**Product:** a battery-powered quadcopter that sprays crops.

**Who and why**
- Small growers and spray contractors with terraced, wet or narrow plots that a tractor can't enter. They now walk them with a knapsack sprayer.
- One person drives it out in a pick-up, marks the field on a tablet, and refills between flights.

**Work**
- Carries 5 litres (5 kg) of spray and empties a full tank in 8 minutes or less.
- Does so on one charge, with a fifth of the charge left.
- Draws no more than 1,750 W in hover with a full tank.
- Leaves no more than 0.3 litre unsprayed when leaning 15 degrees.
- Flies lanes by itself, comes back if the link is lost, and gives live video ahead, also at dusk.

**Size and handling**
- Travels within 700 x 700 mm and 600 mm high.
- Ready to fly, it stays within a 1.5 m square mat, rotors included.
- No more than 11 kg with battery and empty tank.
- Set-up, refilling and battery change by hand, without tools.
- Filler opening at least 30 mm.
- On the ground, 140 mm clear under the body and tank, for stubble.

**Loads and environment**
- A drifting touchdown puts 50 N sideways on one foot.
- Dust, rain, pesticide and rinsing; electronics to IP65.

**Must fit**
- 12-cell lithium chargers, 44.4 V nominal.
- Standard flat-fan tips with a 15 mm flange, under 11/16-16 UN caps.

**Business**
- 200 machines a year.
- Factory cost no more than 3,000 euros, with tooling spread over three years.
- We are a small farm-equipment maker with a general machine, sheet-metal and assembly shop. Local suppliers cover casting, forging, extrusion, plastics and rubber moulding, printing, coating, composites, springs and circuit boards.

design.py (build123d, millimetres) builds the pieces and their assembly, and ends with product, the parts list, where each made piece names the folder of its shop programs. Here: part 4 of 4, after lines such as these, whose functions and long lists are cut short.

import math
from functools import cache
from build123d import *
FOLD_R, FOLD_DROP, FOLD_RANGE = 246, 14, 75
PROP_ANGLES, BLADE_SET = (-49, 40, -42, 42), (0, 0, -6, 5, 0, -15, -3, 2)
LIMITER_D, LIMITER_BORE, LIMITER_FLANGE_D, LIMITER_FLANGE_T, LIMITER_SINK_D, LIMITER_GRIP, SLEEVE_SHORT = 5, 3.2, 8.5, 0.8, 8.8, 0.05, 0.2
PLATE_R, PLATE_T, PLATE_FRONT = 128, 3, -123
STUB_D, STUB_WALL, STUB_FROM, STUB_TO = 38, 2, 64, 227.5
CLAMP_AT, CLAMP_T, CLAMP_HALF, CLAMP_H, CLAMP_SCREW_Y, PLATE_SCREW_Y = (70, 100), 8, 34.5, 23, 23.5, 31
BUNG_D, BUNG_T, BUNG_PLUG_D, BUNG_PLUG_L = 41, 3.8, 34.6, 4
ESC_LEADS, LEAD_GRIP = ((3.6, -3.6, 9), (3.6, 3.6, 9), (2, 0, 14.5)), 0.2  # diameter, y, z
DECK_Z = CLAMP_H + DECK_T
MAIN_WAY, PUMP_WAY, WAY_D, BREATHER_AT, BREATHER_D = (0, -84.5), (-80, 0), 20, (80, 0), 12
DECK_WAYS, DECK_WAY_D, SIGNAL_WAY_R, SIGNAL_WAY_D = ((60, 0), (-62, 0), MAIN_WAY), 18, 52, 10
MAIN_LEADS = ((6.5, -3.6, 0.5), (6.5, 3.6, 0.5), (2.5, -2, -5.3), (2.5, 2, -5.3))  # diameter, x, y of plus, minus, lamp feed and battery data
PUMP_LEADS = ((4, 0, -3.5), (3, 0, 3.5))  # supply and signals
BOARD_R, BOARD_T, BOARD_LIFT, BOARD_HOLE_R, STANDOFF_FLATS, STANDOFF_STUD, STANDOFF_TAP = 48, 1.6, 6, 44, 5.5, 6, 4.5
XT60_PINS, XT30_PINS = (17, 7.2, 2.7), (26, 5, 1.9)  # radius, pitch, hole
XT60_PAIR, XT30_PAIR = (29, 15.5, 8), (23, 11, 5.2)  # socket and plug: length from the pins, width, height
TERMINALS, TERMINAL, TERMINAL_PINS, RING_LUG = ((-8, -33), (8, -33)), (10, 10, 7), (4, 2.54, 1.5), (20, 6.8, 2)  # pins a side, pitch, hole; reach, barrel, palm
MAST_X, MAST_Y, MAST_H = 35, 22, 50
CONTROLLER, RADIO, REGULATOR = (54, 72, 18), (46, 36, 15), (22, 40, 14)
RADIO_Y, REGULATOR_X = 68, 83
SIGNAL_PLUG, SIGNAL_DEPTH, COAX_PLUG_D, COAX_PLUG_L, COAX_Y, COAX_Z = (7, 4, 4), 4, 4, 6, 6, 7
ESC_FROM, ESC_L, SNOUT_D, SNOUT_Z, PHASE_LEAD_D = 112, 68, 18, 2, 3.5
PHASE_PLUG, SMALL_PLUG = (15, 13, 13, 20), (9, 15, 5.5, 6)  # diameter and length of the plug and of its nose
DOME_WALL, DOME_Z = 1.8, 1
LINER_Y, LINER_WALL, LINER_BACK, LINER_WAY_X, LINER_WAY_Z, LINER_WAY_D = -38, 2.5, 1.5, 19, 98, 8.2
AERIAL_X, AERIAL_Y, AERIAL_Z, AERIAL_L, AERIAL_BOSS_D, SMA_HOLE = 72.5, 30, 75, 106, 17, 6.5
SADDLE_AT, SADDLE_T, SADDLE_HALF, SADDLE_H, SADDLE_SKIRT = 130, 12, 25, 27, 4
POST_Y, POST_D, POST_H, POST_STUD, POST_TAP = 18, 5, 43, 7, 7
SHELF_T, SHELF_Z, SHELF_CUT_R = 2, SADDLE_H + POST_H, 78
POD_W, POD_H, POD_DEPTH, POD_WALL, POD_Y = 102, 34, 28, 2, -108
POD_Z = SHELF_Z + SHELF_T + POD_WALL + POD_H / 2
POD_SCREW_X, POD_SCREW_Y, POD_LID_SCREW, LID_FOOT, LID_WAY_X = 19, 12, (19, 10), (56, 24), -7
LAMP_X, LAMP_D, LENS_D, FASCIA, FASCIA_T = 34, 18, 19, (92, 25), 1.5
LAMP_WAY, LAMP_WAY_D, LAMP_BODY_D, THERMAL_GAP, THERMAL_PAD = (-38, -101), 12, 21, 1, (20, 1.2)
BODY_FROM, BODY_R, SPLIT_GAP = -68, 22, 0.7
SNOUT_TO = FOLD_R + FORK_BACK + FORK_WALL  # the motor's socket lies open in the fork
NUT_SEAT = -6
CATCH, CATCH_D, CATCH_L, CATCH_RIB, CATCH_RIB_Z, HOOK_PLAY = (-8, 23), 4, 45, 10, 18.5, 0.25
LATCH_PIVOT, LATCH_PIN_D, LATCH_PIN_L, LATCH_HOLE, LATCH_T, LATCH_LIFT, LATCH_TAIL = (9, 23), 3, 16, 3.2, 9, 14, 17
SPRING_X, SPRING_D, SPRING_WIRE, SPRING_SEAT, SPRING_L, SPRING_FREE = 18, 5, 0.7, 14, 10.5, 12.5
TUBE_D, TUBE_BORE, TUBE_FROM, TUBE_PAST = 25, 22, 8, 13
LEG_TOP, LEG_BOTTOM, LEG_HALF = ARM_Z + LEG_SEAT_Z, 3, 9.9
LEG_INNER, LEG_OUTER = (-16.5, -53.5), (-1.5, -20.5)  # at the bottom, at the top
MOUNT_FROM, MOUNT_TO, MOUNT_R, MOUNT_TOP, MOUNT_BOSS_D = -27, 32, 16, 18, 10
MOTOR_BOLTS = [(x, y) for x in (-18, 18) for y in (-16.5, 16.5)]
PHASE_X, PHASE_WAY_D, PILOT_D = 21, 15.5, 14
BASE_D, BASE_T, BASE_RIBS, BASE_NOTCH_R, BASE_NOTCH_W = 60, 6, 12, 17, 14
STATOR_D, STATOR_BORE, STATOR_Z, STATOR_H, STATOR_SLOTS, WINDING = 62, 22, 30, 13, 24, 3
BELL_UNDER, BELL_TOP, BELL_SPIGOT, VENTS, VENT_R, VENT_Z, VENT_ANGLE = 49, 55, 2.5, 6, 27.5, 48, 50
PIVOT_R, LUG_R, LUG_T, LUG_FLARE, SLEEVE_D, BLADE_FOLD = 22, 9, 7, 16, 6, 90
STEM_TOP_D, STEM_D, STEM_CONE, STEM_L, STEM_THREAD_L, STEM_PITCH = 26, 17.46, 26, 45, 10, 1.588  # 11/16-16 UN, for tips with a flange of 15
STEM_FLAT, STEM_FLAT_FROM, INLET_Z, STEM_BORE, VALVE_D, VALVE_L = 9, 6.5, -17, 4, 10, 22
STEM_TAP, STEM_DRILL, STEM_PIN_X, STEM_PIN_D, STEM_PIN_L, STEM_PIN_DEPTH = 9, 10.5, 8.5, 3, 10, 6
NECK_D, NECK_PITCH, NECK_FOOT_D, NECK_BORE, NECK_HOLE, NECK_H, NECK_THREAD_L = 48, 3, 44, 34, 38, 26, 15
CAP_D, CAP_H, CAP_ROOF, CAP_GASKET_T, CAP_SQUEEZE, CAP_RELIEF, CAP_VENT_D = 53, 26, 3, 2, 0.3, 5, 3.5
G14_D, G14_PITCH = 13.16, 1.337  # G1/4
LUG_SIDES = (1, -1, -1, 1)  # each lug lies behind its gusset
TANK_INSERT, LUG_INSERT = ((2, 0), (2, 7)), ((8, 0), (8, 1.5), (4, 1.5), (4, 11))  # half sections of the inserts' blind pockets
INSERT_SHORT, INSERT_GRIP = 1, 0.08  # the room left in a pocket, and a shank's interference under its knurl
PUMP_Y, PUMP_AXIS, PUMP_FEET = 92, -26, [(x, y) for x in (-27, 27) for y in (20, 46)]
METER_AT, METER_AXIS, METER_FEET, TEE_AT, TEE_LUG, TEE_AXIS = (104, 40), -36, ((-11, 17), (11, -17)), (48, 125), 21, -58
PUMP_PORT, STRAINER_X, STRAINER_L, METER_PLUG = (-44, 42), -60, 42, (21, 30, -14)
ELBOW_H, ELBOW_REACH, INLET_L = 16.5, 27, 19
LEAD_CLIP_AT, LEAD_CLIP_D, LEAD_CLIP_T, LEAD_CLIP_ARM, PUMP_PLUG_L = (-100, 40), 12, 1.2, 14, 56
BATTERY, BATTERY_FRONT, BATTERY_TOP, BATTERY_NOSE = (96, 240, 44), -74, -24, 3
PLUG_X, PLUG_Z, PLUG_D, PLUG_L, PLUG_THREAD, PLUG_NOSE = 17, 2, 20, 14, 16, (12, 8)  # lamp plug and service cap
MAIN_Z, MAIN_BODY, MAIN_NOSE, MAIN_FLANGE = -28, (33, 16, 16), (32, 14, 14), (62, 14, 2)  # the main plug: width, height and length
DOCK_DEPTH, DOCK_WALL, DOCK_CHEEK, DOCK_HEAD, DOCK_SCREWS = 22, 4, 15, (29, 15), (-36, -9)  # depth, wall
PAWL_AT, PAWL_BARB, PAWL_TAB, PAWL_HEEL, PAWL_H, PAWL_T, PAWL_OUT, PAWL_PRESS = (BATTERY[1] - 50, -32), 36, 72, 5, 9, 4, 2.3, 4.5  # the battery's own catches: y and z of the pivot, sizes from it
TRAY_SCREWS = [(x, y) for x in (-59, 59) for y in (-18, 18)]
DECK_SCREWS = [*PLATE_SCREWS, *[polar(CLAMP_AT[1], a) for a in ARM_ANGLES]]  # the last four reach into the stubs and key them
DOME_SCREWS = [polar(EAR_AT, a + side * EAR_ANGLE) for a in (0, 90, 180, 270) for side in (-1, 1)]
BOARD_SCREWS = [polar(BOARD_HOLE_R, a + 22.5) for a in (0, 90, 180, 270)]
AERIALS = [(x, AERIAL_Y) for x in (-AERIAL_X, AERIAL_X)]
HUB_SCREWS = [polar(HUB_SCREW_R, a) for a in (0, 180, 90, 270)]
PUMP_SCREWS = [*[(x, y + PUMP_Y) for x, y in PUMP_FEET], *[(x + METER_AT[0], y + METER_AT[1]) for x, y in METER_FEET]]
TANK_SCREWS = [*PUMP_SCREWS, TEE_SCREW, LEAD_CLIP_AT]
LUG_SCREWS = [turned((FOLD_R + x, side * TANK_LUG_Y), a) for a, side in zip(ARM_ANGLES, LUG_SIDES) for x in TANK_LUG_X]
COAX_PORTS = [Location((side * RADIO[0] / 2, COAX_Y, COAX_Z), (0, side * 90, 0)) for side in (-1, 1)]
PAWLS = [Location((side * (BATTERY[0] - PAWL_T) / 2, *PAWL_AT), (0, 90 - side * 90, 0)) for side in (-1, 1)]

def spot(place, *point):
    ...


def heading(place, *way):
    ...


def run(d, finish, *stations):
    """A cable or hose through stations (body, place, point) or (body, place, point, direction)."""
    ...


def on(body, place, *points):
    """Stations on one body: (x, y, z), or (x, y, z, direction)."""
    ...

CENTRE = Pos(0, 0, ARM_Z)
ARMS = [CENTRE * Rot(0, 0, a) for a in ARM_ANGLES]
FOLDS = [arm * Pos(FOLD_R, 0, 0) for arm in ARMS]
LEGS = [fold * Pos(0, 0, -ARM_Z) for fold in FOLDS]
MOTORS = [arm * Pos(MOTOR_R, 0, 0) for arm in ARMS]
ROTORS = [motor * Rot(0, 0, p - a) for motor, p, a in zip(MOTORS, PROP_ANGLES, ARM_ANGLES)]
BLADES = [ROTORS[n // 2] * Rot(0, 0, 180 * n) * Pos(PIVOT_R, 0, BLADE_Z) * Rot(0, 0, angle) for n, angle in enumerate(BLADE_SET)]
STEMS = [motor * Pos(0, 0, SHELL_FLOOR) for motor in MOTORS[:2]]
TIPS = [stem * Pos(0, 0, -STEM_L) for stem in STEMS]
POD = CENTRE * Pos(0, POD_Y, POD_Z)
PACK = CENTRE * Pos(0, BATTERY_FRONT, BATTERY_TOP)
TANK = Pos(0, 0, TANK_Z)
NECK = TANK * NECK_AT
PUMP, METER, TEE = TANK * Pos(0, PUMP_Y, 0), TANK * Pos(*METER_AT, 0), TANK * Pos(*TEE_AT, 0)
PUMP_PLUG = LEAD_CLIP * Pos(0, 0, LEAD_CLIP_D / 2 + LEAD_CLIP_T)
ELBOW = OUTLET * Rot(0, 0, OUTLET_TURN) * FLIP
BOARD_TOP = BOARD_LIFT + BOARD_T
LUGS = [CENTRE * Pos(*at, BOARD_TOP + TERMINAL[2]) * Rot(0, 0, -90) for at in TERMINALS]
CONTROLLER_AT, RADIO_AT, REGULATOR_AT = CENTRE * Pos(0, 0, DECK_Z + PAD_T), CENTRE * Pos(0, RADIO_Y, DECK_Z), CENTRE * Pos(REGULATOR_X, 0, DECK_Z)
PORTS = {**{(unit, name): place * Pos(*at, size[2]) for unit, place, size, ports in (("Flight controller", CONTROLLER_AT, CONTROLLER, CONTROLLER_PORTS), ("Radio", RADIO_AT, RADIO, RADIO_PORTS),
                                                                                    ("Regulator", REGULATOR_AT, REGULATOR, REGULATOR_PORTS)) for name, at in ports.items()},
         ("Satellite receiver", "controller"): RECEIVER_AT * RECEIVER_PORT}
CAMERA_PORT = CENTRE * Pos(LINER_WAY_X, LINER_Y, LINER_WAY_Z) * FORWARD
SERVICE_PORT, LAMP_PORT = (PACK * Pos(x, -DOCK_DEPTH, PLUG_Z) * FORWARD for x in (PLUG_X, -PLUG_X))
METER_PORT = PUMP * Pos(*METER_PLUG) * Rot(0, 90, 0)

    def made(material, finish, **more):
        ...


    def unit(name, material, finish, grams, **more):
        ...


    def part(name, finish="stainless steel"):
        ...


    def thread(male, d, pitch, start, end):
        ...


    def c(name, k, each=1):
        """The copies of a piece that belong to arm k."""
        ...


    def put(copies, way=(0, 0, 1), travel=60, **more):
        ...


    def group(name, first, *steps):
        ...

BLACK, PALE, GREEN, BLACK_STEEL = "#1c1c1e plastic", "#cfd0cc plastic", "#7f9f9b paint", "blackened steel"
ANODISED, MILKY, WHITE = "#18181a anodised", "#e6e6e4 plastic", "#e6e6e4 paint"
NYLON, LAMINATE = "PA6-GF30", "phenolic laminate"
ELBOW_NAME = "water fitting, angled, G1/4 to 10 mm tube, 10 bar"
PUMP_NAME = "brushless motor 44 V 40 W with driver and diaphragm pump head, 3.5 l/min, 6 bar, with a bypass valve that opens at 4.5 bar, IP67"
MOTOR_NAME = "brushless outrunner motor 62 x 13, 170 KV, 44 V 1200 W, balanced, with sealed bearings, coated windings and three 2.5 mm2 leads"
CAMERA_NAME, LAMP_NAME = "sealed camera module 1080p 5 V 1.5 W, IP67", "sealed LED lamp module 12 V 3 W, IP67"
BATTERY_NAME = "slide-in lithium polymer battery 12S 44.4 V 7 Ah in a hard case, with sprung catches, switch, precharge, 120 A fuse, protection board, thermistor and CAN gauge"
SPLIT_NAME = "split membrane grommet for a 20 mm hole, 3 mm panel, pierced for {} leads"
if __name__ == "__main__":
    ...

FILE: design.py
    pieces = {
        "Base plate": made("aluminium 5052-H32", "aluminium", threads=[thread(False, 3, 0.5, (*at, 0), (*at, PLATE_T)) for at in (*DOME_SCREWS, *BOARD_SCREWS, *TRAY_SCREWS)]),
        "Deck": made(LAMINATE, BLACK), "Receiver plate": made(LAMINATE, BLACK),
        "Upper clamp": made("aluminium 6061-T6", ANODISED), "Lower clamp": made("aluminium 6061-T6", "aluminium"),
        "Stub": made("aluminium 6061-T6", "aluminium"), "Stub seal": made("foam", "#b9bcbb plastic"), "Stub bung": made("rubber EPDM", "black rubber"),
        "Distribution board": made("FR4", "green"), "Terminal guard": made("PA12", "white plastic"),
        "Dome": made("ABS", GREEN), "Dome gasket": made("foam", "#b9bcbb plastic"), "Turret liner": made("PA12", BLACK),
        "Saddle": made("acetal (POM)", "#2b3336 plastic", threads=[thread(False, 3, 0.5, (x, SADDLE_H, SADDLE_T / 2), (x, SADDLE_H - POST_STUD - 2, SADDLE_T / 2)) for x in (-POST_Y, POST_Y)]),
        "Post": made("brass C360", "brass", threads=[thread(True, 3, 0.5, (0, 0, -1), (0, 0, -POST_STUD))]),
        "Shelf": made("aluminium 5052-H32", GREEN), "Camera pod": made("PA12", "#2a3236 plastic"), "Pod lid": made("aluminium 5052-H32", ANODISED), "Fascia": made("acrylic", "#22211e plastic"),
        "Joint body": made(NYLON, BLACK), "Joint cap": made(NYLON, BLACK), "Arm socket": made(NYLON, BLACK),
        "Latch": made("aluminium 7075-T6", ANODISED), "Fold pin": made("stainless steel 303", "stainless steel"),
        "Latch spring": made("stainless steel 304", "stainless steel"),
        "Leg": made(NYLON, BLACK), "Foot": made("rubber EPDM", "black rubber"),
        "Motor mount": made(NYLON, PALE), "Mount shell": made(NYLON, PALE),
        "Cap sleeve": made("stainless steel 303", "stainless steel"), "Motor sleeve": made("stainless steel 303", "stainless steel"),
        "Prop hub": made("aluminium 7075-T6", ANODISED), "Prop strap": made("aluminium 7075-T6", ANODISED), "Blade sleeve": made("stainless steel 303", "stainless steel"),
        "Nozzle stem": made("acetal (POM)", PALE),
        "Tank": made("HDPE", MILKY), "Filler neck": made("HDPE", MILKY, threads=[thread(True, NECK_D, NECK_PITCH, (0, 0, NECK_H), (0, 0, NECK_H - NECK_THREAD_L))]),
        "Filler cap": made("PP", "#2f5cb8 plastic", threads=[thread(False, NECK_D, NECK_PITCH, (0, 0, CAP_ROOF - CAP_H), (0, 0, -CAP_RELIEF))]),
        "Cap gasket": made("rubber EPDM", "black rubber"), "Outlet boss": made("HDPE", MILKY),
        "Tank lug": made("aluminium 5052-H32", WHITE), "Mirrored tank lug": made("aluminium 5052-H32", WHITE),
        "Lug insert": made("stainless steel 303", "stainless steel", threads=[thread(False, 5, 0.8, (0, 0, 0), (0, 0, LUG_INSERT[-1][1] - INSERT_SHORT))]),
        "Battery tray": made("aluminium 5052-H32", "aluminium"), "Battery dock": made("PA12", "#dfe3e4 plastic"),
    }
    for name, piece in pieces.items():
        piece["folder"] = name.lower().replace(" ", "_")
    pieces |= {
        "Arm tube": unit("woven carbon fibre tube 25 x 22, cut to 309 and drilled", "carbon fibre", "#2c2c2e plastic", 53),
        "Blade CCW": unit("folding propeller blade 23 x 8, anticlockwise", "carbon-filled nylon", "#333436 plastic", 36),
        "Blade CW": unit("folding propeller blade 23 x 8, clockwise", "carbon-filled nylon", "#333436 plastic", 36),
        "Motor base": unit(MOTOR_NAME, "aluminium", ANODISED, 55, threads=[thread(False, 3, 0.5, (*at, MOUNT_TOP), (*at, MOUNT_TOP + BASE_T)) for at in MOTOR_BOLTS]),
        "Stator": unit(MOTOR_NAME, "electrical steel", "steel", 100), "Windings": unit(MOTOR_NAME, "copper", "copper", 70),
        "Motor bell": unit(MOTOR_NAME, "aluminium", ANODISED, 42, threads=[thread(False, 3, 0.5, (*at, BELL_TOP), (*at, BELL_UNDER)) for at in HUB_SCREWS]),
        "Magnet ring": unit(MOTOR_NAME, "steel", BLACK_STEEL, 78), "Motor shaft": unit(MOTOR_NAME, "stainless steel", "stainless steel", 15),
        "Motor controller": unit("potted brushless speed controller 12S 60 A, phase current limited to 40 A, with sealed motor socket and status lights", "aluminium", "#55585a paint", 100,
                                 threads=[thread(False, 3, 0.5, (SADDLE_AT - ESC_FROM, 0, 17), (SADDLE_AT - ESC_FROM, 0, 9))]),
        "Flight controller": unit("spraying flight controller 5 V 3 W with gyroscopes, accelerometers and barometer", "aluminium", ANODISED, 87),
        "Damping pad": unit("self-adhesive damping pad 48 x 66 x 2", "foam", "grey plastic", 2),
        "Radio": unit("2.4 GHz control and video radio 12 V 3 W", "aluminium", ANODISED, 35),
        "Regulator": unit("power module 12S to 12 V 2 A and 5 V 3 A, fused, with a switched 12 V outlet", "aluminium", ANODISED, 25),
        "Satellite receiver": unit("GNSS receiver and compass 5 V 0.5 W", "ABS", BLACK, 35),
        "Controller connector": unit("XT60PW board socket with plug, 60 A", "nylon", "yellow plastic", 8),
        "Main connector": unit("solder-in power terminal M5, 16 pins, 160 A", "brass", "tin", 5, threads=[thread(False, 5, 0.8, (0, 0, TERMINAL[2]), (0, 0, 0))]),
        "Ring lug": unit("crimped tubular cable lug 10 mm2, M5", "copper", "tin", 4),
        "Signal plug": unit("keyed latching signal plug, 1.25 mm pitch", "nylon", "white plastic", 0.2), "Coax plug": unit("MMCX snap-on coaxial plug", "brass", "gold", 0.6),
        "Breather": unit("pressure equalising vent plug M12 x 1.5 with PTFE membrane and O-ring, IP68", "nylon", BLACK, 2, threads=[thread(True, BREATHER_D, 1.5, (0, 0, 0), (0, 0, -8))]),
        "Breather nut": unit("panel nut M12 x 1.5, 15 across flats", "brass", "nickel", 2.27, threads=[thread(False, BREATHER_D, 1.5, (0, 0, 0), (0, 0, 2.8))]),
        "Small connector": unit("XT30PW board socket with plug, 30 A", "nylon", "yellow plastic", 3),
        "Mast": unit("hexagon standoff M3 x 50, female-female, 5.5 across flats, aluminium", "aluminium", "red paint", 3,
                     threads=[thread(False, 3, 0.5, (0, 0, 0), (0, 0, 8)), thread(False, 3, 0.5, (0, 0, MAST_H), (0, 0, MAST_H - 8))]),
        "Board spacer": unit("male-female hexagon standoff M3 x 6 + 6, 5.5 across flats, brass", "brass", "nickel", 1.41,
                             threads=[thread(True, 3, 0.5, (0, 0, -0.75), (0, 0, -STANDOFF_STUD)), thread(False, 3, 0.5, (0, 0, BOARD_LIFT), (0, 0, BOARD_LIFT - STANDOFF_TAP))]),
        "Dome spacer": unit("shoulder bush for M3, shank 4.5 x 1.8, flange 6 x 1", "nylon", "white plastic", 0.04),
        "Phase plug": unit("sealed three-pole push-pull plug 60 V 45 A, keyed and latching, IP67", "nylon", BLACK, 12),
        "Main grommet": unit(SPLIT_NAME.format(len(MAIN_LEADS)), "rubber EPDM", "black rubber", 2.3, flexible=True),
        "Pump grommet": unit(SPLIT_NAME.format(len(PUMP_LEADS)), "rubber EPDM", "black rubber", 2.3, flexible=True),
        **{name: unit("rubber grommet for a 12 mm hole, 12 x 8, 2 mm panel", "rubber", "black rubber", 0.95, flexible=True) for name in ("Shelf grommet", "Lid grommet")},
        "Slot tape": unit("self-adhesive closed-cell foam tape 3 x 1.6, cut to length", "foam", "black rubber", 0.03),
        "Lead clip": unit("nylon P-clip 12 mm, 10 wide, M4, black", "pa6", "black plastic", 1, flexible=True),
        "Aerial": unit("2.4 GHz rod aerial with SMA plug", "TPE", BLACK, 9, threads=[thread(False, 6.35, 0.706, (0, 0, 0), (0, 0, 6))]),
        "Aerial socket": unit("sealed SMA bulkhead socket 1/4-36 with O-ring", "brass", "gold", 3, threads=[thread(True, 6.35, 0.706, (0, 0, 0), (0, 0, 9.5))]),
        "Aerial nut": unit("SMA panel nut 1/4-36", "brass", "gold", 0.4, threads=[thread(False, 6.35, 0.706, (0, 0, 0), (0, 0, 1.7))]),
        "Camera": unit(CAMERA_NAME, "ABS", BLACK, 16), "Camera lens": unit(CAMERA_NAME, "glass", "#10202c plastic", 1),
        "Lamp": unit(LAMP_NAME, "aluminium", "aluminium", 9), "Lamp chips": unit(LAMP_NAME, "silicone", "#f2c441 plastic", 0.2),
        "Thermal pad": unit("self-adhesive thermal gap pad 20 x 1.2, 3 W/mK", "silicone", "grey plastic", 1),
        "Camera socket": unit("sealed four-pole panel socket M8 with O-ring and lead, IP67", "brass", "nickel", 4, threads=[thread(True, 8, 0.75, (0, 0, 0), (0, 0, -9))]),
        "Camera nut": unit("panel nut M8 x 0.75, 10 across flats", "brass", "nickel", 0.6, threads=[thread(False, 8, 0.75, (0, 0, 0), (0, 0, 2))]),
        "Camera plug": unit("sealed four-pole snap-in plug, angled, IP67", "TPU", BLACK, 3), "Meter plug": unit("sealed three-pole snap-in plug, IP67", "TPU", BLACK, 2),
        "Pump plug": unit("sealed six-pole plug and socket 60 V 5 A, keyed, IP67", "nylon", BLACK, 10),
        "Battery": unit(BATTERY_NAME, "PC-ABS", "#dfe3e4 plastic", 1944), "Battery catch": unit(BATTERY_NAME, "acetal", "#2f6cc0 plastic", 3),
        "Main plug": unit("blind-mate battery plug 60 V 120 A with two 6 mm contacts and two data pins, 32 x 14, flanged, sealed when mated", "nylon", BLACK, 38),
        "Plug grommet": unit("rubber grommet for an 8 mm hole, 8 x 5, 2 mm panel", "rubber EPDM", "black rubber", 0.5, flexible=True),
        "Plug screw": unit("shoulder screw 5 x 6, M4, stainless", "stainless steel", "stainless steel", 3.4, threads=[thread(True, 4, 0.7, (0, 0, -2), (0, 0, -8))]),
        "Service socket": unit("sealed two-pole panel socket for the CAN bus, IP67", "nylon", BLACK, 5, threads=[thread(True, PLUG_THREAD, 1, (0, 0, 0), (0, 0, -DOCK_WALL - 3.5))]),
        "Service cap": unit("push-in sealing cap on a cord, for a panel socket", "TPE", BLACK, 4),
        "Lamp socket": unit("sealed two-pole panel socket 60 V 5 A, IP67", "nylon", BLACK, 5, threads=[thread(True, PLUG_THREAD, 1, (0, 0, 0), (0, 0, -DOCK_WALL - 3.5))]),
        "Dock nut": unit("panel nut M16 x 1, 19 across flats", "brass", "nickel", 2.62, threads=[thread(False, PLUG_THREAD, 1, (0, 0, 0), (0, 0, 2.5))]),
        "Lamp plug": unit("sealed two-pole plug 60 V 5 A with screw terminals, IP67", "nylon", BLACK, 9),
        "Cap vent": unit("two-way tank breather valve, opens at 20 mbar in and 50 mbar out", "rubber EPDM", "#2f5cb8 plastic", 1),
        "Strainer": unit("suction strainer, 50 mesh, with screwed bowl, 10 mm stem and push-in port", "PP", BLACK, 28),
        "Fold buffer": unit("self-adhesive polyurethane buffer strip 10 x 5, 70 Shore A, cut to 34", "rubber", "black rubber", 2.0),
        **{name: unit("headed, knurled press-in insert M3 for plastics, hole 5, head 8.5", "stainless steel", "stainless steel", 0.8, threads=[thread(False, 3, 0.5, (0, 0, -LIMITER_FLANGE_T), (0, 0, -SPLIT_GAP - NUT_SEAT))])
           for name in ("Cap nut", "Socket nut")},
        "Tank washer": unit("thick washer DIN 7349 M5, 5.3 x 15 x 2", "stainless steel", "stainless steel", 2.44),
        "Pump washer": unit("large washer ISO 7093 M3, 9 x 0.8, stainless", "stainless steel", "stainless steel", 0.35),
        "Pump": unit(PUMP_NAME, "PA6-GF30", BLACK, 230), "Pump rotor": unit(PUMP_NAME, "steel", BLACK_STEEL, 60),
        "Flow meter": unit("turbine flow meter 0.3 to 5 l/min, 5 V, 6 mm push-in ports", "acetal", BLACK, 30),
        "Tee": unit("push-in tee for 6 mm tube with mounting lug, 10 bar", "PBT", BLACK, 10),
        "Elbow stud": unit(ELBOW_NAME, "brass", "nickel", 14.3, threads=[thread(True, G14_D, G14_PITCH, (0, 0, 0), (0, 0, -7))]),
        "Elbow body": unit(ELBOW_NAME, "pbt", "#9a9c9c plastic", 9.6),
        # Its 5 of thread, as sold, is short for acetal, but carries only the hose and 8 N of pressure.
        "Inlet fitting": unit("push-in pneumatic fitting M6, 6 mm tube, straight, 10 bar", "brass", "nickel", 11.4, threads=[thread(True, 6, 1, (0, 0, 0), (0, 0, -5))]),
        "Check valve": unit("nozzle strainer with anti-drip check valve, 0.7 bar", "PP", "red plastic", 2),
        "Nozzle tip": unit("flat-fan spray tip 110-01, 0.38 l/min at 2.76 bar", "acetal", "#3a3a3c plastic", 1),
        "Nozzle cap": unit("winged nozzle cap 11/16-16 UN", "nylon", BLACK, 6, threads=[thread(False, STEM_D, STEM_PITCH, (0, 0, 11), (0, 0, -1))]),
        "Fold bush": unit("flanged plain bush 6 x 8 x 6, flange 12, plastic", "filled pa6 with solid lubricant", "dark grey plastic", 0.28),
        "Blade washer": unit("shim washer 6 x 18 x 0.5", "stainless steel", "stainless steel", 0.9),
        "Disc spring": unit("disc spring DIN 2093 C, 12.5 x 6.2 x 0.35, 151 N", "stainless spring steel", "stainless steel", 0.25, flexible=True),
        **{name: unit(f"slotted spring pin ISO 8752 {d} x {length}, stainless", "stainless spring steel", "stainless steel", round(0.0037 * d * d * length, 2), flexible=True)
           for name, d, length in (("Catch pin", CATCH_D, CATCH_L), ("Latch pin", LATCH_PIN_D, LATCH_PIN_L), ("Stem pin", STEM_PIN_D, STEM_PIN_L))},
        # All fasteners are A2 stainless, the dark ones blackened. Machine screws without a locknut get threadlocker: anaerobic in metal, a pre-applied patch in plastics.
        "Leg washer": part("ISO7089 M4", BLACK_STEEL), "Clip washer": part("ISO7089 M3"), "Pin washer": part("ISO7089 M4"), "Pin nut": part("ISO10511 M4"),
        **{name: part("INSERT M4x8", "brass") for name in ("Leg insert", "Gusset insert", "Dock insert")},
        "Clamp screw": part("ISO4762 M3x20"), "Plate screw": part("ISO7380 M3x8"), "Deck screw": part("ISO7380 M3x10"), "Clip screw": part("ISO4762 M3x8"),
        "Controller screw": part("ISO7380 M3x8"), "Board screw": part("ISO7380 M3x5"), "Terminal screw": part("ISO7380 M5x8"), "Mast screw": part("ISO7380 M3x8"),
        "Dome screw": part("ISO7380 M3x6"), "Saddle screw": part("ISO7380 M3x16", BLACK_STEEL), "Shelf screw": part("ISO4762 M3x8"),
        "Lid screw": part("TAPPING 2.2x6.5"), "Pod screw": part("TAPPING 2.9x13"), "Dock screw": part("TAPPING 2.9x9.5"), "Cap screw": part("ISO4762 M3x12"), "Stub key": part("ISO7380 M3x8"),
        "Leg bolt": part("ISO7380 M4x14", BLACK_STEEL), "Socket screw": part("ISO4762 M3x16", BLACK_STEEL), "Tube key": part("ISO4762 M3x8"), "Motor screw": part("ISO4762 M3x30"),
        "Hub screw": part("ISO4762 M3x12", BLACK_STEEL), "Strap screw": part("ISO7380 M3x25"), "Blade screw": part("ISO10642 M4x18", BLACK_STEEL), "Stem screw": part("ISO10642 M4x12"),
        "Lug bolt": part("ISO7380 M4x10", BLACK_STEEL), "Lug screw": part("ISO7380 M5x12"), "Tank insert": part("INSERT M3x6", "brass"), "Tank screw": part("ISO4762 M3x8"), "Tray screw": part("ISO7380 M3x5"),
    }

    bodies = {"frame": ["Base plate-1"], "pump rotor": ["Pump rotor-1"], "filler cap": ["Filler cap-1", "Cap gasket-1", "Cap vent-1"], "battery": ["Battery-1"]}
    plugs = {port: f"Signal plug-{n + 1}" for n, port in enumerate(PORTS)}
    joins = [
        ["Turret liner-1", "Dome-1", "glue"], *[[name, "Camera pod-1", "glue"] for name in ("Fascia-1", "Camera-1", *c("Lamp", 0, 2))], *[[name, "Filler cap-1", "press"] for name in ("Cap gasket-1", "Cap vent-1")],
        # Seals, pads and avionics are held by double-sided tape, and are peeled off to be changed
        *[[name, "Base plate-1", "glue"] for name in (*c("Dome gasket", 0, 4), *c("Slot tape", 0, 8))], *[[f"Thermal pad-{n}", f"Lamp-{n}", "glue"] for n in (1, 2)],
        *[[name, "Deck-1", "glue"] for name in ("Damping pad-1", "Radio-1", "Regulator-1")], ["Flight controller-1", "Damping pad-1", "glue"], ["Satellite receiver-1", "Receiver plate-1", "glue"],
        *[[f"Lamp chips-{n}", f"Lamp-{n}", "solder"] for n in (1, 2)], *[[name, "Dome-1", "press"] for name in c("Dome spacer", 0, 8)],
        *[[name, "Distribution board-1", "solder"] for name in (*c("Controller connector", 0, 4), *c("Small connector", 0, 2), *c("Main connector", 0, 2))],
        *[[name, "Tank-1", "weld"] for name in ("Filler neck-1", "Outlet boss-1")], *[[name, "Tank-1", "press"] for name in (*c("Tank insert", 0, len(TANK_SCREWS)), *c("Lug insert", 0, len(LUG_SCREWS)))],
        # Plugs are pushed in by hand and held by their own latches
        *[[name, f"{owner}-1", "press"] for (owner, _), name in plugs.items()], *[[name, "Radio-1", "press"] for name in c("Coax plug", 0, 2)],
        ["Lamp plug-1", "Lamp socket-1", "press"], ["Service cap-1", "Service socket-1", "press"], ["Camera plug-1", "Camera socket-1", "press"], ["Meter plug-1", "Pump-1", "press"], ["Lead clip-1", "Pump plug-1", "clamp"],
        *[[name, "Battery dock-1", "press"] for name in c("Dock insert", 0, 2)],
        ["Strainer-1", "Pump-1", "press"],  # gripped by the port's collet
        ["Elbow body-1", "Elbow stud-1", "press"],  # captive on the stud's O-ring, where it swivels stiffly
    ]
    catches = {"left battery catch": "Battery catch-1", "right battery catch": "Battery catch-2"}
    bodies |= {name: [copy] for name, copy in catches.items()}
    joints = [
        {"name": "pump", "type": "hinge", "on": "frame", "moves": "pump rotor", "at": spot(PUMP, 0, 58, PUMP_AXIS), "axis": [0, 1, 0]},
        {"name": "filler cap", "type": "screw", "on": "frame", "moves": "filler cap", "at": spot(NECK, 0, 0, NECK_H), "axis": heading(NECK, 0, 0, 1), "pitch": NECK_PITCH, "range": [0, 2700], "comes_out": True},  # the thread lets go after four turns, and the rest is a lift
        {"name": "battery", "type": "slide", "on": "frame", "moves": "battery", "at": spot(PACK, 0, BATTERY[1] / 2, -BATTERY[2]), "axis": [0, 1, 0], "range": [0, 280], "comes_out": True,
         "after": {name: PAWL_PRESS for name in catches}, "holds_by": ["Battery catch-2", "Battery tray-1"]},
        *[{"name": name, "type": "hinge", "on": "battery", "moves": name, "at": spot(PACK * place, 0, 0, 0), "axis": heading(place, 0, 0, 1), "range": [0, PAWL_PRESS]} for name, place in zip(catches, PAWLS)],
    ]
    drives = [{"joint": "pump", "by": ["Pump-1", "Pump rotor-1"], "rated": 0.1, "peak": 0.2, "speed": 18000}]
    stops = [{"joint": "battery", "at": 0, "between": ["Battery-1", "Battery dock-1"]},
             *[{"joint": name, "at": at, "between": [copy, "Battery-1"]} for name, copy in catches.items() for at in (0, PAWL_PRESS)]]
    springs, bends, cables, arm_steps, prop_steps = [], [], [], [], []
    SIDES = ("rear right", "rear left", "front left", "front right")
    RED, BLACK_LEAD, GREY_LEAD, HOSE = "#c0281e plastic", "black rubber", "grey plastic", "#dededa plastic"
    OUT, IN, RISE, FALL, REAR, FRONT = (1, 0, 0), (-1, 0, 0), (0, 0, 1), (0, 0, -1), (0, 1, 0), (0, -1, 0)

    def plugged(owner, name, way):
        """The station at the back of a signal plug, for a lead that rises from it or falls into it."""
        return "frame", PORTS[owner, name], (0, 0, SIGNAL_PLUG[2]), way

    for k, side in enumerate(SIDES):
        n, arm, fold, motor, rotor = k + 1, ARMS[k], FOLDS[k], MOTORS[k], ROTORS[k]
        out, left = heading(arm, *OUT), heading(arm, *REAR)
        back, right = [-v for v in out], [-v for v in left]
        blades = c("Blade CW" if k % 2 else "Blade CCW", k // 2, 2)
        sprayer = [f"{name}-{n}" for name in ("Nozzle stem", "Stem screw", "Stem pin", "Inlet fitting", "Check valve", "Nozzle tip", "Nozzle cap")] * (k < 2)
        motor_parts = [f"{name}-{n}" for name in ("Motor base", "Stator", "Windings", "Motor bell", "Magnet ring", "Motor shaft")]
        under_washers, over_washers, keel_sleeves = c("Blade washer", k, 2), c("Blade washer", k + 4, 2), c("Cap sleeve", k + 8, 2)
        bodies[f"{side} arm"] = [*[f"{name}-{n}" for name in ("Arm socket", "Latch pin", "Latch spring", "Arm tube", "Tube key", "Motor mount", "Mount shell")], *motor_parts[:3],
                                 *c("Fold bush", k, 2), *keel_sleeves, *c("Socket screw", k, 2), *c("Socket nut", k, 2), *c("Motor sleeve", k, 4), *c("Motor screw", k, 4), *sprayer]
        bodies[f"{side} latch"] = c("Latch", k)
        bodies[f"{side} rotor"] = [*motor_parts[3:], f"Prop hub-{n}", f"Prop strap-{n}", *under_washers, *over_washers,
                                   *[copy for name in ("Hub screw", "Strap screw", "Blade screw", "Blade sleeve", "Disc spring") for copy in c(name, k, 2)]]
        joins += [
            [f"Arm socket-{n}", f"Arm tube-{n}", "clamp"], [f"Mount shell-{n}", f"Arm tube-{n}", "clamp"], *[[name, f"Stub-{n}", "clamp"] for name in (*c("Lower clamp", k, 2), f"Joint cap-{n}")],
            [f"Foot-{n}", f"Leg-{n}", "snap"], [f"Stub seal-{n}", f"Stub-{n}", "glue"], [f"Stub bung-{n}", f"Stub-{n}", "press"], [f"Fold buffer-{n}", f"Joint body-{n}", "glue"],
            *[[f"Stem pin-{n}", f"Nozzle stem-{n}", "press"]] * (k < 2), [f"Phase plug-{n}", f"Motor controller-{n}", "press"],
            *[[name, f"Joint body-{n}", "press"] for name in (f"Catch pin-{n}", *c("Cap nut", k, 4), *c("Leg insert", k, 4))], *[[name, f"Joint cap-{n}", "press"] for name in c("Cap sleeve", k, 4)],
            *[[name, f"Arm socket-{n}", "press"] for name in (*c("Fold bush", k, 2), f"Latch pin-{n}", *keel_sleeves, *c("Socket nut", k, 2))],
            *[[name, f"Mount shell-{n}", "press"] for name in c("Motor sleeve", k, 4)], *[[name, f"Leg-{n}", "press"] for name in c("Gusset insert", k, 2)],
        ]
        # Thrust shuts the stop faces; the latch carries the arm's weight. Leg and floor leave no room to fold further.
        joints += [
            {"name": f"{side} fold", "type": "hinge", "on": "frame", "moves": f"{side} arm", "at": spot(fold, 0, 0, -FOLD_DROP), "axis": left, "range": [0, FOLD_RANGE],
             "after": {f"{side} latch": LATCH_LIFT}, "holds_by": [f"Latch-{n}", f"Catch pin-{n}"]},
            {"name": f"{side} latch", "type": "hinge", "on": f"{side} arm", "moves": f"{side} latch", "at": spot(fold, LATCH_PIVOT[0], 0, LATCH_PIVOT[1]), "axis": left, "range": [0, LATCH_LIFT]},
            {"name": f"{side} rotor", "type": "hinge", "on": f"{side} arm", "moves": f"{side} rotor", "at": spot(motor, 0, 0, STATOR_Z), "axis": [0, 0, 1]},
        ]
        stops += [{"joint": f"{side} fold", "at": at, "between": [f"Arm socket-{n}", f"{name}-{n}"]} for at, name in ((0, "Joint body"), (FOLD_RANGE, "Fold buffer"))]
        stops += [{"joint": f"{side} latch", "at": at, "between": [f"Latch-{n}", f"Arm socket-{n}"]} for at in (0, LATCH_LIFT)]
        bends.append([f"Fold buffer-{n}", f"Arm socket-{n}"])
        for m, blade in enumerate(blades):
            name = f"{side} blade {m + 1}"
            bodies[name], ends = [blade], [way * BLADE_FOLD - BLADE_SET[2 * k + m] for way in (-1, 1)]
            joints.append({"name": name, "type": "hinge", "on": f"{side} rotor", "moves": name, "at": spot(BLADES[2 * k + m], 0, 0, 0), "axis": [0, 0, 1], "range": ends,
                           "holds_by": [under_washers[m], blade]})
            stops += [{"joint": name, "at": at, "between": [blade, f"Prop hub-{n}"]} for at in ends]
        # 170 KV gives 0.056 N m an ampere: 1.2 N m at 21 A, 2.2 N m at the controller's limit of 40 A. The propeller takes that at 4600 rpm and lifts 74 N; the speed given is the motor's, lightly loaded.
        drives.append({"joint": f"{side} rotor", "by": [f"Stator-{n}", f"Magnet ring-{n}"], "rated": 1.2, "peak": 2.2, "speed": 36000})
        springs.append({"copy": f"Latch spring-{n}", "from": [f"{side} arm", spot(fold, SPRING_X, 0, SPRING_SEAT)], "to": [f"{side} latch", spot(fold, SPRING_X, 0, SPRING_SEAT + SPRING_L)]})

        for (d, y, z), colour in zip(ESC_LEADS, (BLACK_LEAD, RED)):
            cables.append(run(d, colour, *on("frame", arm, (XT60_PINS[0] + XT60_PAIR[0], y, BOARD_TOP + 4, OUT), (STUB_FROM - BUNG_T, y, z, OUT), (STUB_FROM + BUNG_PLUG_L, y, z, OUT), (ESC_FROM, y, 5, OUT))))
        d, y, z = ESC_LEADS[2]
        cables.append(run(d, GREY_LEAD, *on("frame", arm, (ESC_FROM, y, 12, IN), (STUB_FROM + BUNG_PLUG_L, y, z, IN), (STUB_FROM - BUNG_T, y, z, IN), (SIGNAL_WAY_R, y, CLAMP_H, RISE), (SIGNAL_WAY_R, y, 50, RISE)),
                          *on("frame", CENTRE, (math.copysign(27, out[0]), math.copysign(33, out[1]), 61)), plugged("Flight controller", side, FALL)))
        for y in (-3.6, 0, 3.6):  # the fold draws 20 out of the waves in the tube
            waves = [(TUBE_FROM + 4 + 30 * wave, y, 6 * (-1) ** (wave + 1) if wave else -1, OUT) for wave in range(10)]
            cables.append(run(PHASE_LEAD_D, BLACK_LEAD, *on("frame", arm, (SNOUT_TO + PHASE_PLUG[1], y, SNOUT_Z, OUT)), *on(f"{side} arm", fold, *waves),
                              *on(f"{side} arm", motor, (PHASE_X - 12, y, -2, OUT), (PHASE_X, y, 10, RISE), (PHASE_X, y, STATOR_Z - WINDING, RISE))))

        arm_steps += [
            *[group(f"leg bolt {n}.{m}", bolt, put(washer)) for m, (bolt, washer) in enumerate(zip(c("Leg bolt", k, 4), c("Leg washer", k, 4)))],
            group(f"leg {n}", f"Leg-{n}", put(c("Gusset insert", k, 2), heading(arm, 0, LUG_SIDES[k], 0))),
            group(f"joint {n}", f"Joint body-{n}", put([*c("Cap nut", k, 4), *c("Leg insert", k, 4)], FALL), put(f"Fold buffer-{n}", out), put(f"Catch pin-{n}", left, 80), put(f"@leg {n}", FALL),
                  *[put(f"@leg bolt {n}.{m}", FALL) for m in range(4)], put(f"Foot-{n}", FALL)),
            group(f"joint cap {n}", f"Joint cap-{n}", put(c("Cap sleeve", k, 4))),
            put(f"@joint {n}", out, 120), put(f"@joint cap {n}"), put(c("Cap screw", k, 4)), put(c("Stub key", k, 2)[0], right, 20), put(c("Stub key", k, 2)[1], left, 20),
            group(f"shell {n}", f"Mount shell-{n}", put(c("Motor sleeve", k, 4), FALL),
                  *[put(f"@stem {n}", FALL), put(f"Stem screw-{n}"), put(f"Inlet fitting-{n}", back), put(f"Check valve-{n}", FALL), put(f"Nozzle tip-{n}", FALL), put(f"Nozzle cap-{n}", FALL)] * (k < 2)),
            # The motor's leads, with their plug, are passed through the mount and the tube before these are put together.
            group(f"arm {n}", f"Arm socket-{n}", put(c("Fold bush", k, 2)[0], right, 30), put(c("Fold bush", k, 2)[1], left, 30), put(f"Arm tube-{n}", out, 80), put(f"Tube key-{n}"),
                  put(keel_sleeves, right), put(c("Socket nut", k, 2), left), put(c("Socket screw", k, 2), right),
                  put(f"Motor mount-{n}"), put(motor_parts), put(f"@shell {n}", FALL), put(c("Motor screw", k, 4), FALL)),
            put(f"Phase plug-{n}", out, 80), put(f"@arm {n}", out, 60), put(f"Fold pin-{n}", right, 80), put(f"Pin washer-{n}", left, 30), put(f"Pin nut-{n}", left, 30),
            put(f"Latch spring-{n}"), put(f"Latch-{n}"), put(f"Latch pin-{n}", left, 40),
        ]
        prop_steps += [put(f"Prop hub-{n}"), put(c("Hub screw", k, 2)), put(c("Disc spring", k, 2)), put(c("Blade sleeve", k, 2)), put(under_washers), put(blades), put(over_washers),
                       put(f"Prop strap-{n}"), put(c("Strap screw", k, 2)), put(c("Blade screw", k, 2))]

    #   Four motor controllers, limited to 40 A out and so 27 A in: XT60 and two 14 AWG leads; a sealed plug and three 2.5 mm2 phase leads through joint and tube to each motor.
    #   Pump with its own driver, which cuts out when it stalls, 1 A behind a 3 A fuse: XT30, a two-core lead and the pump plug. Regulator, 0.7 A behind a 2 A fuse: XT30 and a two-core lead.
    # 12 V, 2 A from the regulator: radio; both lamps, 0.5 A from the outlet that the flight controller switches, by the lamp socket and the twisted red and black lead.
    # 5 V, 3 A from the regulator: flight controller, and through it satellite receiver and flow meter; the radio feeds the camera, through the camera socket.
    # Signals: flight controller to each motor controller, the regulator and the pump; from the flow meter (through the pump), the receiver, the radio, and by CAN from the battery,
    #   which gives volts, amperes, charge and temperature for the low-battery landing, and from whose plug the bus runs on to the service socket; coaxial leads from the radio to the aerials.
    # There are no brakes or encoders. The transmitter's motor cut and loss of the link act through the flight controller.
    skin, lead_z, plug_top = -PLATE_T - 1.6, BOARD_TOP + TERMINAL[2] + RING_LUG[1] / 2, BATTERY_TOP + MAIN_Z + MAIN_BODY[1] / 2
    plus, minus, feed, data = [(d, MAIN_WAY[0] + x, MAIN_WAY[1] + y) for d, x, y in MAIN_LEADS]
    for (d, x, y), (x0, _), place, colour in zip((plus, minus), TERMINALS, LUGS, (RED, BLACK_LEAD)):
        r = lead_z - skin
        bend = [(x0 + (x - x0) * share, y + r * (1 - math.sin(a)), skin + r * math.cos(a), (lean * (x - x0) / r, -math.cos(a), -math.sin(a))) for a, share, lean in ((0, 0, 0), (math.pi / 4, 0.5, 1), (math.pi / 2, 1, 0))]
        cables.append(run(d, colour, *on("frame", place, (RING_LUG[0], 0, RING_LUG[1] / 2, OUT)), *on("frame", CENTRE, *bend, (x, y, plug_top, FALL))))
    sockets_y, sockets_z = BATTERY_FRONT - DOCK_DEPTH / 2, BATTERY_TOP + PLUG_Z
    small_end, small_z = XT30_PINS[0] + XT30_PAIR[0], BOARD_TOP + XT30_PAIR[2] / 2
    cables += [
        run(data[0], GREY_LEAD, *on("frame", CENTRE, (data[1], data[2] + 0.5, plug_top, RISE), (*data[1:], 5, RISE), (3, -83, DECK_Z), (1, -60, 53), (0, -39, 61)), plugged("Flight controller", "battery", FALL)),
        run(feed[0], RED, plugged("Regulator", "lamps", RISE), *on("frame", CENTRE, (72, -31, 56), (22, -77, 54), (-2, -90, DECK_Z, FALL), (*feed[1:], 5, FALL), (*feed[1:], skin, FALL),
                                                                    (6 - PLUG_X, sockets_y - 1, sockets_z + 2, (-1, 0.4, -0.9)))),
        run(data[0], GREY_LEAD, *on("frame", CENTRE, (PLUG_X - 3, sockets_y, sockets_z - 5, FALL), (PLUG_X - 3, sockets_y, plug_top, FALL))),
        run(1.5, BLACK_LEAD, *on("frame", SERVICE_PORT, (-7, 7, PLUG_L - 3, (-1, 1, 0)), (-11, 10, 6.5, (0, 0, -1)), (-7, 7, 1, (1, -1, 0)))),  # the service cap's cord
        run(3, RED, *on("frame", CENTRE, (small_end, 0, small_z, OUT), (DECK_WAYS[0][0] + 1, 0, DECK_Z - 3, RISE), (REGULATOR_X - REGULATOR[0] / 2, 0, DECK_Z + 10, OUT))),
        run(2.5, GREY_LEAD, plugged("Regulator", "controller", RISE), *on("frame", CENTRE, (70, -6.5, 56), (32, -8, 62)), plugged("Flight controller", "supply", FALL)),
        run(2.5, RED, plugged("Regulator", "radio", RISE), *on("frame", CENTRE, (70, 19, 56), (45, 47, 58), (25, 56, 57)), plugged("Radio", "supply", FALL)),
        run(2.5, GREY_LEAD, plugged("Radio", "controller", RISE), *on("frame", CENTRE, (3, 52, 59), (5, 37, 62)), plugged("Flight controller", "radio", FALL)),
        run(3, BLACK_LEAD, plugged("Satellite receiver", "controller", RISE), *on("frame", CENTRE, (-2, 41, 74, FALL)), plugged("Flight controller", "receiver", FALL)),
        run(3, BLACK_LEAD, *on("frame", POD, (LID_WAY_X, FASCIA_T + POD_WALL + 16, LINER_WAY_Z - POD_Z, REAR)), *on("frame", CENTRE, (LID_WAY_X, LINER_Y - 22, LINER_WAY_Z, REAR)), *on("frame", CAMERA_PORT, (-16, 0, 12, OUT))),
        # The three leads from the dome lie in loops, so that it can be lifted 170 and unplugged.
        run(3, BLACK_LEAD, *on("frame", CAMERA_PORT, (0, 0, -9, FALL)), *on("frame", CENTRE, (26, -3, 102), (8, 22, 104), (-22, 14, 103), (-41, -8, 92), (-56, -16, 70), (-70, 2, 55), (-54, 38, 58), (-25, 55, 58)),
            plugged("Radio", "camera", FALL)),
        *[run(1.8, GREY_LEAD, *on("frame", CENTRE, (x, y, AERIAL_Z - DOME_WALL - 8, FALL), *[(math.copysign(u, x), v, w) for u, v, w in ((66, 42, 44), (51, 62, 33), (62, 78, 32), (83, 62, 32), (83, 40, 34), (63, 33, 37), (47, 50, 41), (42, 69, 36))]),
              *on("frame", RADIO_AT * port, (0, 0, COAX_PLUG_L, FALL))) for (x, y), port in zip(AERIALS, COAX_PORTS)],
        *[run(2, colour, *on("frame", POD, (LAMP_BODY_D / 2 - 0.1 - LAMP_X, POD_DEPTH - 4.5, z, OUT), (LAMP_X + 0.1 - LAMP_BODY_D / 2, POD_DEPTH - 4.5, z, OUT))) for z, colour in ((-1.2, RED), (1.2, BLACK_LEAD))],
        run(5, BLACK_LEAD, *on("frame", PUMP_PLUG, (0, -14, 0, FRONT)), *on("frame", TANK, (-100, 71, -9), (-66, 84, -8), (-48, 112, -13)), *on("frame", PUMP, (-21, 33, -18, OUT))),
        run(2.5, GREY_LEAD, *on("frame", METER, (-9.5, 9.5, -14, (-1, 1, 0))), *on("frame", TANK, (76, 78, -15), (58, 112, -14)), *on("frame", METER_PORT, (0, 0, SMALL_PLUG[1], FALL))),
    ]
    starts = (on("frame", CENTRE, (-small_end, 0, small_z, IN), (-64, -2, 10, IN)),
              [plugged("Flight controller", "pump", RISE), *on("frame", CENTRE, (-32, 4, 62, IN), (-52, 4, 46), (DECK_WAYS[1][0], 4, DECK_Z - 1, (-0.5, 0, -1)))])
    for (d, _, y), start, colour in zip(PUMP_LEADS, starts, (BLACK_LEAD, GREY_LEAD)):
        cables.append(run(d, colour, *start, *on("frame", CENTRE, (PUMP_WAY[0], y, skin, (-0.15, 0, -1)), (-96, y, -18, IN)),
                          *on("frame", TANK, (-130, y - 6, 104), (-145, y - 22, 55, FALL), (-143, y - 36, 6), (-127 - y, -36, -10)), *on("frame", PUMP_PLUG, (-y / 2, PUMP_PLUG_L - 14, 0, FRONT))))
    lamp_lead = [Vector(p) for p in ((*LAMP_WAY, POD_Z - 10), (*LAMP_WAY, SHELF_Z + 1), (-39, -105.5, 60), (-37, -118, 49), (-27, -128, 27), (-19, -130, 2), (-PLUG_X, -122, -15),
                                     (-PLUG_X, BATTERY_FRONT - DOCK_DEPTH - PLUG_L, sockets_z))]
    lamp_path = Edge.make_spline(lamp_lead)
    for start, colour in ((0, RED), (180, BLACK_LEAD)):
        twist = [lamp_path @ (n / 28) + Vector(1.2, 0, 0).rotate(Axis((0, 0, 0), lamp_path % (n / 28)), start + 90 * n) for n in range(29)]
        cables.append(run(2.2, colour, *on("frame", CENTRE, *[tuple(p) for p in twist])))

    # Liquid: sump, elbow, 10 mm hose, strainer, pump with its bypass, 6 mm hose, flow meter, tee, and a hose with slack for the fold to each nozzle.
    suction, delivery = PUMP_PORT[0] - STRAINER_L, PUMP_PORT[1]
    cables += [
        run(10, HOSE, *on("frame", ELBOW, (ELBOW_REACH - 18, 0, ELBOW_H, OUT), (ELBOW_REACH + 2, 0, ELBOW_H, OUT)), *on("frame", TANK, (-64, -52, -62), (-99, -35, -62), (-117, 5, -60), (-122, 52, -45)),
            *on("frame", PUMP, (suction - 2, 0, PUMP_AXIS, OUT), (suction + 13, 0, PUMP_AXIS, OUT))),
        run(6, HOSE, *on("frame", PUMP, (delivery - 12, 0, PUMP_AXIS, OUT), (delivery + 4, 0, PUMP_AXIS, OUT), (80, 0, -30, OUT)), *on("frame", METER, (0, 28, METER_AXIS, FRONT), (0, 14, METER_AXIS, FRONT))),
        run(6, HOSE, *on("frame", METER, (0, -14, METER_AXIS, FRONT), (0, -29, METER_AXIS, FRONT)), *on("frame", TANK, (110, -25, -42), (90, -55, -43), (58, -50, -49), (34, -12, -60), (28, 40, -64)),
            *on("frame", TEE, (0, -14, TEE_AXIS, REAR), (0, 2, TEE_AXIS, REAR))),
    ]
    hose_ways = (((255, 34, -84), (320, 8, -54), (385, 0, -40)), ((285, -36, -128), (365, -6, -82), (415, 0, -38)))
    for k, (way, x, under) in enumerate(zip(hose_ways, (1, -1), ([(112, 160, -32)], [(-40, 138, -58), (-96, 162, -28)]))):
        cables.append(run(6, HOSE, *on("frame", TEE, (6 * x, 9, TEE_AXIS, (x, 0, 0)), (24 * x, 9, TEE_AXIS, (x, 0, 0))), *on("frame", TANK, *under), *on("frame", ARMS[k], way[0]),
                          *on(f"{SIDES[k]} arm", ARMS[k], *way[1:]), *on(f"{SIDES[k]} arm", STEMS[k], (-75, 0, INLET_Z, OUT), (-STEM_FLAT - 3, 0, INLET_Z, OUT))))

    camera_plug, receiver_plug = plugs["Radio", "camera"], plugs["Satellite receiver", "controller"]
    order = [
        {"put": ["Base plate-1"]}, put("Breather-1", FALL), put("Breather nut-1"), put(c("Slot tape", 0, 8)), put(c("Upper clamp", 0, 8)), put(c("Plate screw", 0, 16), FALL),
        *[group(f"stub {k + 1}", f"Stub-{k + 1}", put(f"Motor controller-{k + 1}", heading(arm, *OUT), 130), put(f"Stub bung-{k + 1}", heading(arm, *IN))) for k, arm in enumerate(ARMS)],
        *[put(f"@stub {k + 1}", FALL) for k in range(4)], put(c("Lower clamp", 0, 8), FALL), put(c("Clamp screw", 0, 16), FALL), put(c("Stub seal", 0, 4)), put(c("Controller screw", 0, 2)),
        group("board", "Distribution board-1", put([*c("Controller connector", 0, 4), *c("Small connector", 0, 2), *c("Main connector", 0, 2)])),
        put(c("Board spacer", 0, 4)), put("@board"), put(c("Board screw", 0, 4)),
        group("main plug", "Main plug-1", put(c("Plug grommet", 0, 2), REAR)),
        group("dock", "Battery dock-1", put(c("Dock insert", 0, 2), REAR), put(["Service socket-1", "Lamp socket-1"], FRONT), put(c("Dock nut", 0, 2), REAR), put("Service cap-1", FRONT),
              put("@main plug", REAR), put(c("Plug screw", 0, 2), REAR)),
        group("tray", "Battery tray-1", put("@dock", FRONT), put(c("Dock screw", 0, 2), IN), put(c("Dock screw", 1, 2), OUT)), put("@tray", FALL, 80), put(c("Tray screw", 0, 4), FALL, 80),
        # The main leads' lugs and the pump leads' plug pass the plate's holes, and the split grommets are laid round the leads.
        put(c("Ring lug", 0, 2)), put(c("Terminal screw", 0, 2)), put("Terminal guard-1"), put(["Main grommet-1", "Pump grommet-1"]),
        group("deck", "Deck-1", put(c("Mast", 0, 4)), put(c("Mast screw", 0, 4), FALL), put("Damping pad-1"), put(["Flight controller-1", "Radio-1", "Regulator-1"], RISE, 70)),
        put("@deck"), put(c("Deck screw", 0, len(DECK_SCREWS))), put([name for name in plugs.values() if name not in (camera_plug, receiver_plug)]),
        put("Receiver plate-1"), put(c("Mast screw", 1, 4)), put("Satellite receiver-1"), put(receiver_plug, REAR),
        group("liner", "Turret liner-1", put("Camera socket-1", FRONT), put("Camera nut-1", REAR, 20)),
        group("dome", "Dome-1", put("@liner", (0, 0.6, -0.8), 130), put(c("Dome spacer", 0, 8), FALL), put(c("Aerial socket", 0, 2), FALL, 100), put(c("Aerial nut", 0, 2)), put(c("Aerial", 0, 2))),
        put(c("Dome gasket", 0, 4)), put(camera_plug), put("Coax plug-1", IN, 20), put("Coax plug-2", OUT, 20), put("@dome", RISE, 130), put(c("Dome screw", 0, 8), RISE, 130),
        put(c("Saddle", 0, 2)), put(c("Saddle screw", 0, 2)), put(c("Post", 0, 4)),
        group("shelf", "Shelf-1", put("Shelf grommet-1")), group("lid", "Pod lid-1", put("Lid grommet-1", REAR)),
        group("camera", "Camera pod-1", put(["Camera-1", "Camera lens-1"], REAR), *[put([f"Lamp-{n}", f"Lamp chips-{n}"], REAR) for n in (1, 2)], put(c("Thermal pad", 0, 2), REAR), put("Fascia-1", FRONT),
              put("@lid", REAR), put(c("Lid screw", 0, 2), REAR), put("@shelf", FALL), put(c("Pod screw", 0, 2), FALL)),
        put("@camera", FRONT), put(c("Shelf screw", 0, 4)), {"put": ["Camera plug-1"], "path": [[0, -16, 0], [0, 0, 60]]}, put("Lamp plug-1", FRONT, 90),
        *[group(f"stem {n}", f"Nozzle stem-{n}", put(f"Stem pin-{n}")) for n in (1, 2)], *arm_steps,
        group("pump", ["Pump-1", "Pump rotor-1"], put("Strainer-1", IN)), group("pump plug", "Pump plug-1", put("Lead clip-1", REAR)),
        group("tank", "Tank-1", put([*c("Tank insert", 0, len(TANK_SCREWS)), *c("Lug insert", 0, len(LUG_SCREWS))], FALL), put("Filler neck-1", heading(NECK, *RISE)), put("Outlet boss-1", FALL),
              put([*c("Tank lug", 0, 2), *c("Mirrored tank lug", 0, 2)], FALL), put(c("Tank washer", 0, len(LUG_SCREWS)), FALL), put(c("Lug screw", 0, len(LUG_SCREWS)), FALL),
              put(["Elbow stud-1", "Elbow body-1"], FALL), put("@pump", FALL, 80), *[put(c(name, 0, len(PUMP_FEET)), FALL, 80) for name in ("Pump washer", "Tank screw")], put("Meter plug-1", OUT, 25),
              put(["Flow meter-1", "Tee-1"], FALL, 80), put(c("Pump washer", 0, len(PUMP_SCREWS))[len(PUMP_FEET):], FALL, 80), put(c("Tank screw", 0, len(TANK_SCREWS) - 1)[len(PUMP_FEET):], FALL, 80),
              *[put(name, FALL) for name in ("@pump plug", "Clip washer-1", "Clip screw-1")]),
        put("@tank", FALL, 380),  # the lugs' screws are tightened after their bolts
        *[put(c("Lug bolt", k, 2), heading(arm, 0, LUG_SIDES[k], 0), 35) for k, arm in enumerate(ARMS)],
        group("cap", "Filler cap-1", put(["Cap gasket-1", "Cap vent-1"], heading(NECK, *FALL))), put("@cap", heading(NECK, *RISE), 40),
        *prop_steps, put(["Battery-1", *catches.values()], REAR, 290, aside={copy: heading(place, -PAWL_OUT, 0, 0) for copy, place in zip(catches.values(), PAWLS)}),
    ]

    def all_four(joint, value):
        return {f"{side} {joint}": value for side in SIDES}

    def spin(turns):
        return {f"{side} rotor": 360 * turns * (-1) ** k for k, side in enumerate(SIDES)}

    product = {
        "name": "DX5 agricultural spraying quadcopter", "yearly": 200,
        "pieces": pieces, "bodies": bodies, "joins": joins, "joints": joints, "stops": stops, "springs": springs, "bends": bends, "drives": drives, "cables": cables, "order": order,
        "tools": [{"on": "Tank-1", "at": spot(TANK, 0, 0, 35), "payload_kg": 5}], "balances": True,
        "carries": [{"on": ["Tank-1"], "newtons": 50}],
        "show": [
            {"move": all_four("latch", LATCH_LIFT), "seconds": 0.3}, {"move": all_four("fold", FOLD_RANGE), "seconds": 1}, {"move": all_four("latch", 0), "seconds": 0.2},
            # Raised, each latch rides over its pin on the ramp and drops behind it.
            {"move": all_four("fold", 11), "seconds": 0.9}, {"move": all_four("fold", 6) | all_four("latch", 11), "seconds": 0.15}, {"move": all_four("fold", 0), "seconds": 0.15},
            {"move": all_four("latch", 0), "seconds": 0.15}, {"light": True, "seconds": 0.3}, {"move": {**spin(6), "pump": 2880}, "seconds": 3.5, "steady": True},
        ],
        "spec": {
            "grams": 9900,
            "volts": 44.4, "watts": 1750, "ip": 65,
            "loads": [{"on": "Foot-1", "newtons": 50, "way": heading(ARMS[0], *REAR), "at": spot(LEGS[0], LEG_OUTER[0], 0, LEG_BOTTOM)},  # a drifting touchdown
                      *[{"on": f"Motor mount-{k + 1}", "newtons": 74, "way": [0, 0, 1], "at": spot(MOTORS[k], 0, 0, MOUNT_TOP)} for k in range(4)]],
            "flows": [{"of": "water", "bar": 0, "in": spot(NECK, 0, 0, NECK_H - 5), "out": spot(ELBOW, ELBOW_REACH - 20, 0, ELBOW_H), "bore": 6},
                      *[{"of": "water", "bar": 2.8, "in": spot(stem, -STEM_FLAT - 1, 0, INLET_Z), "out": spot(tip, 0, 0, -9), "bore": 2} for stem, tip in zip(STEMS, TIPS)]],
        },
    }
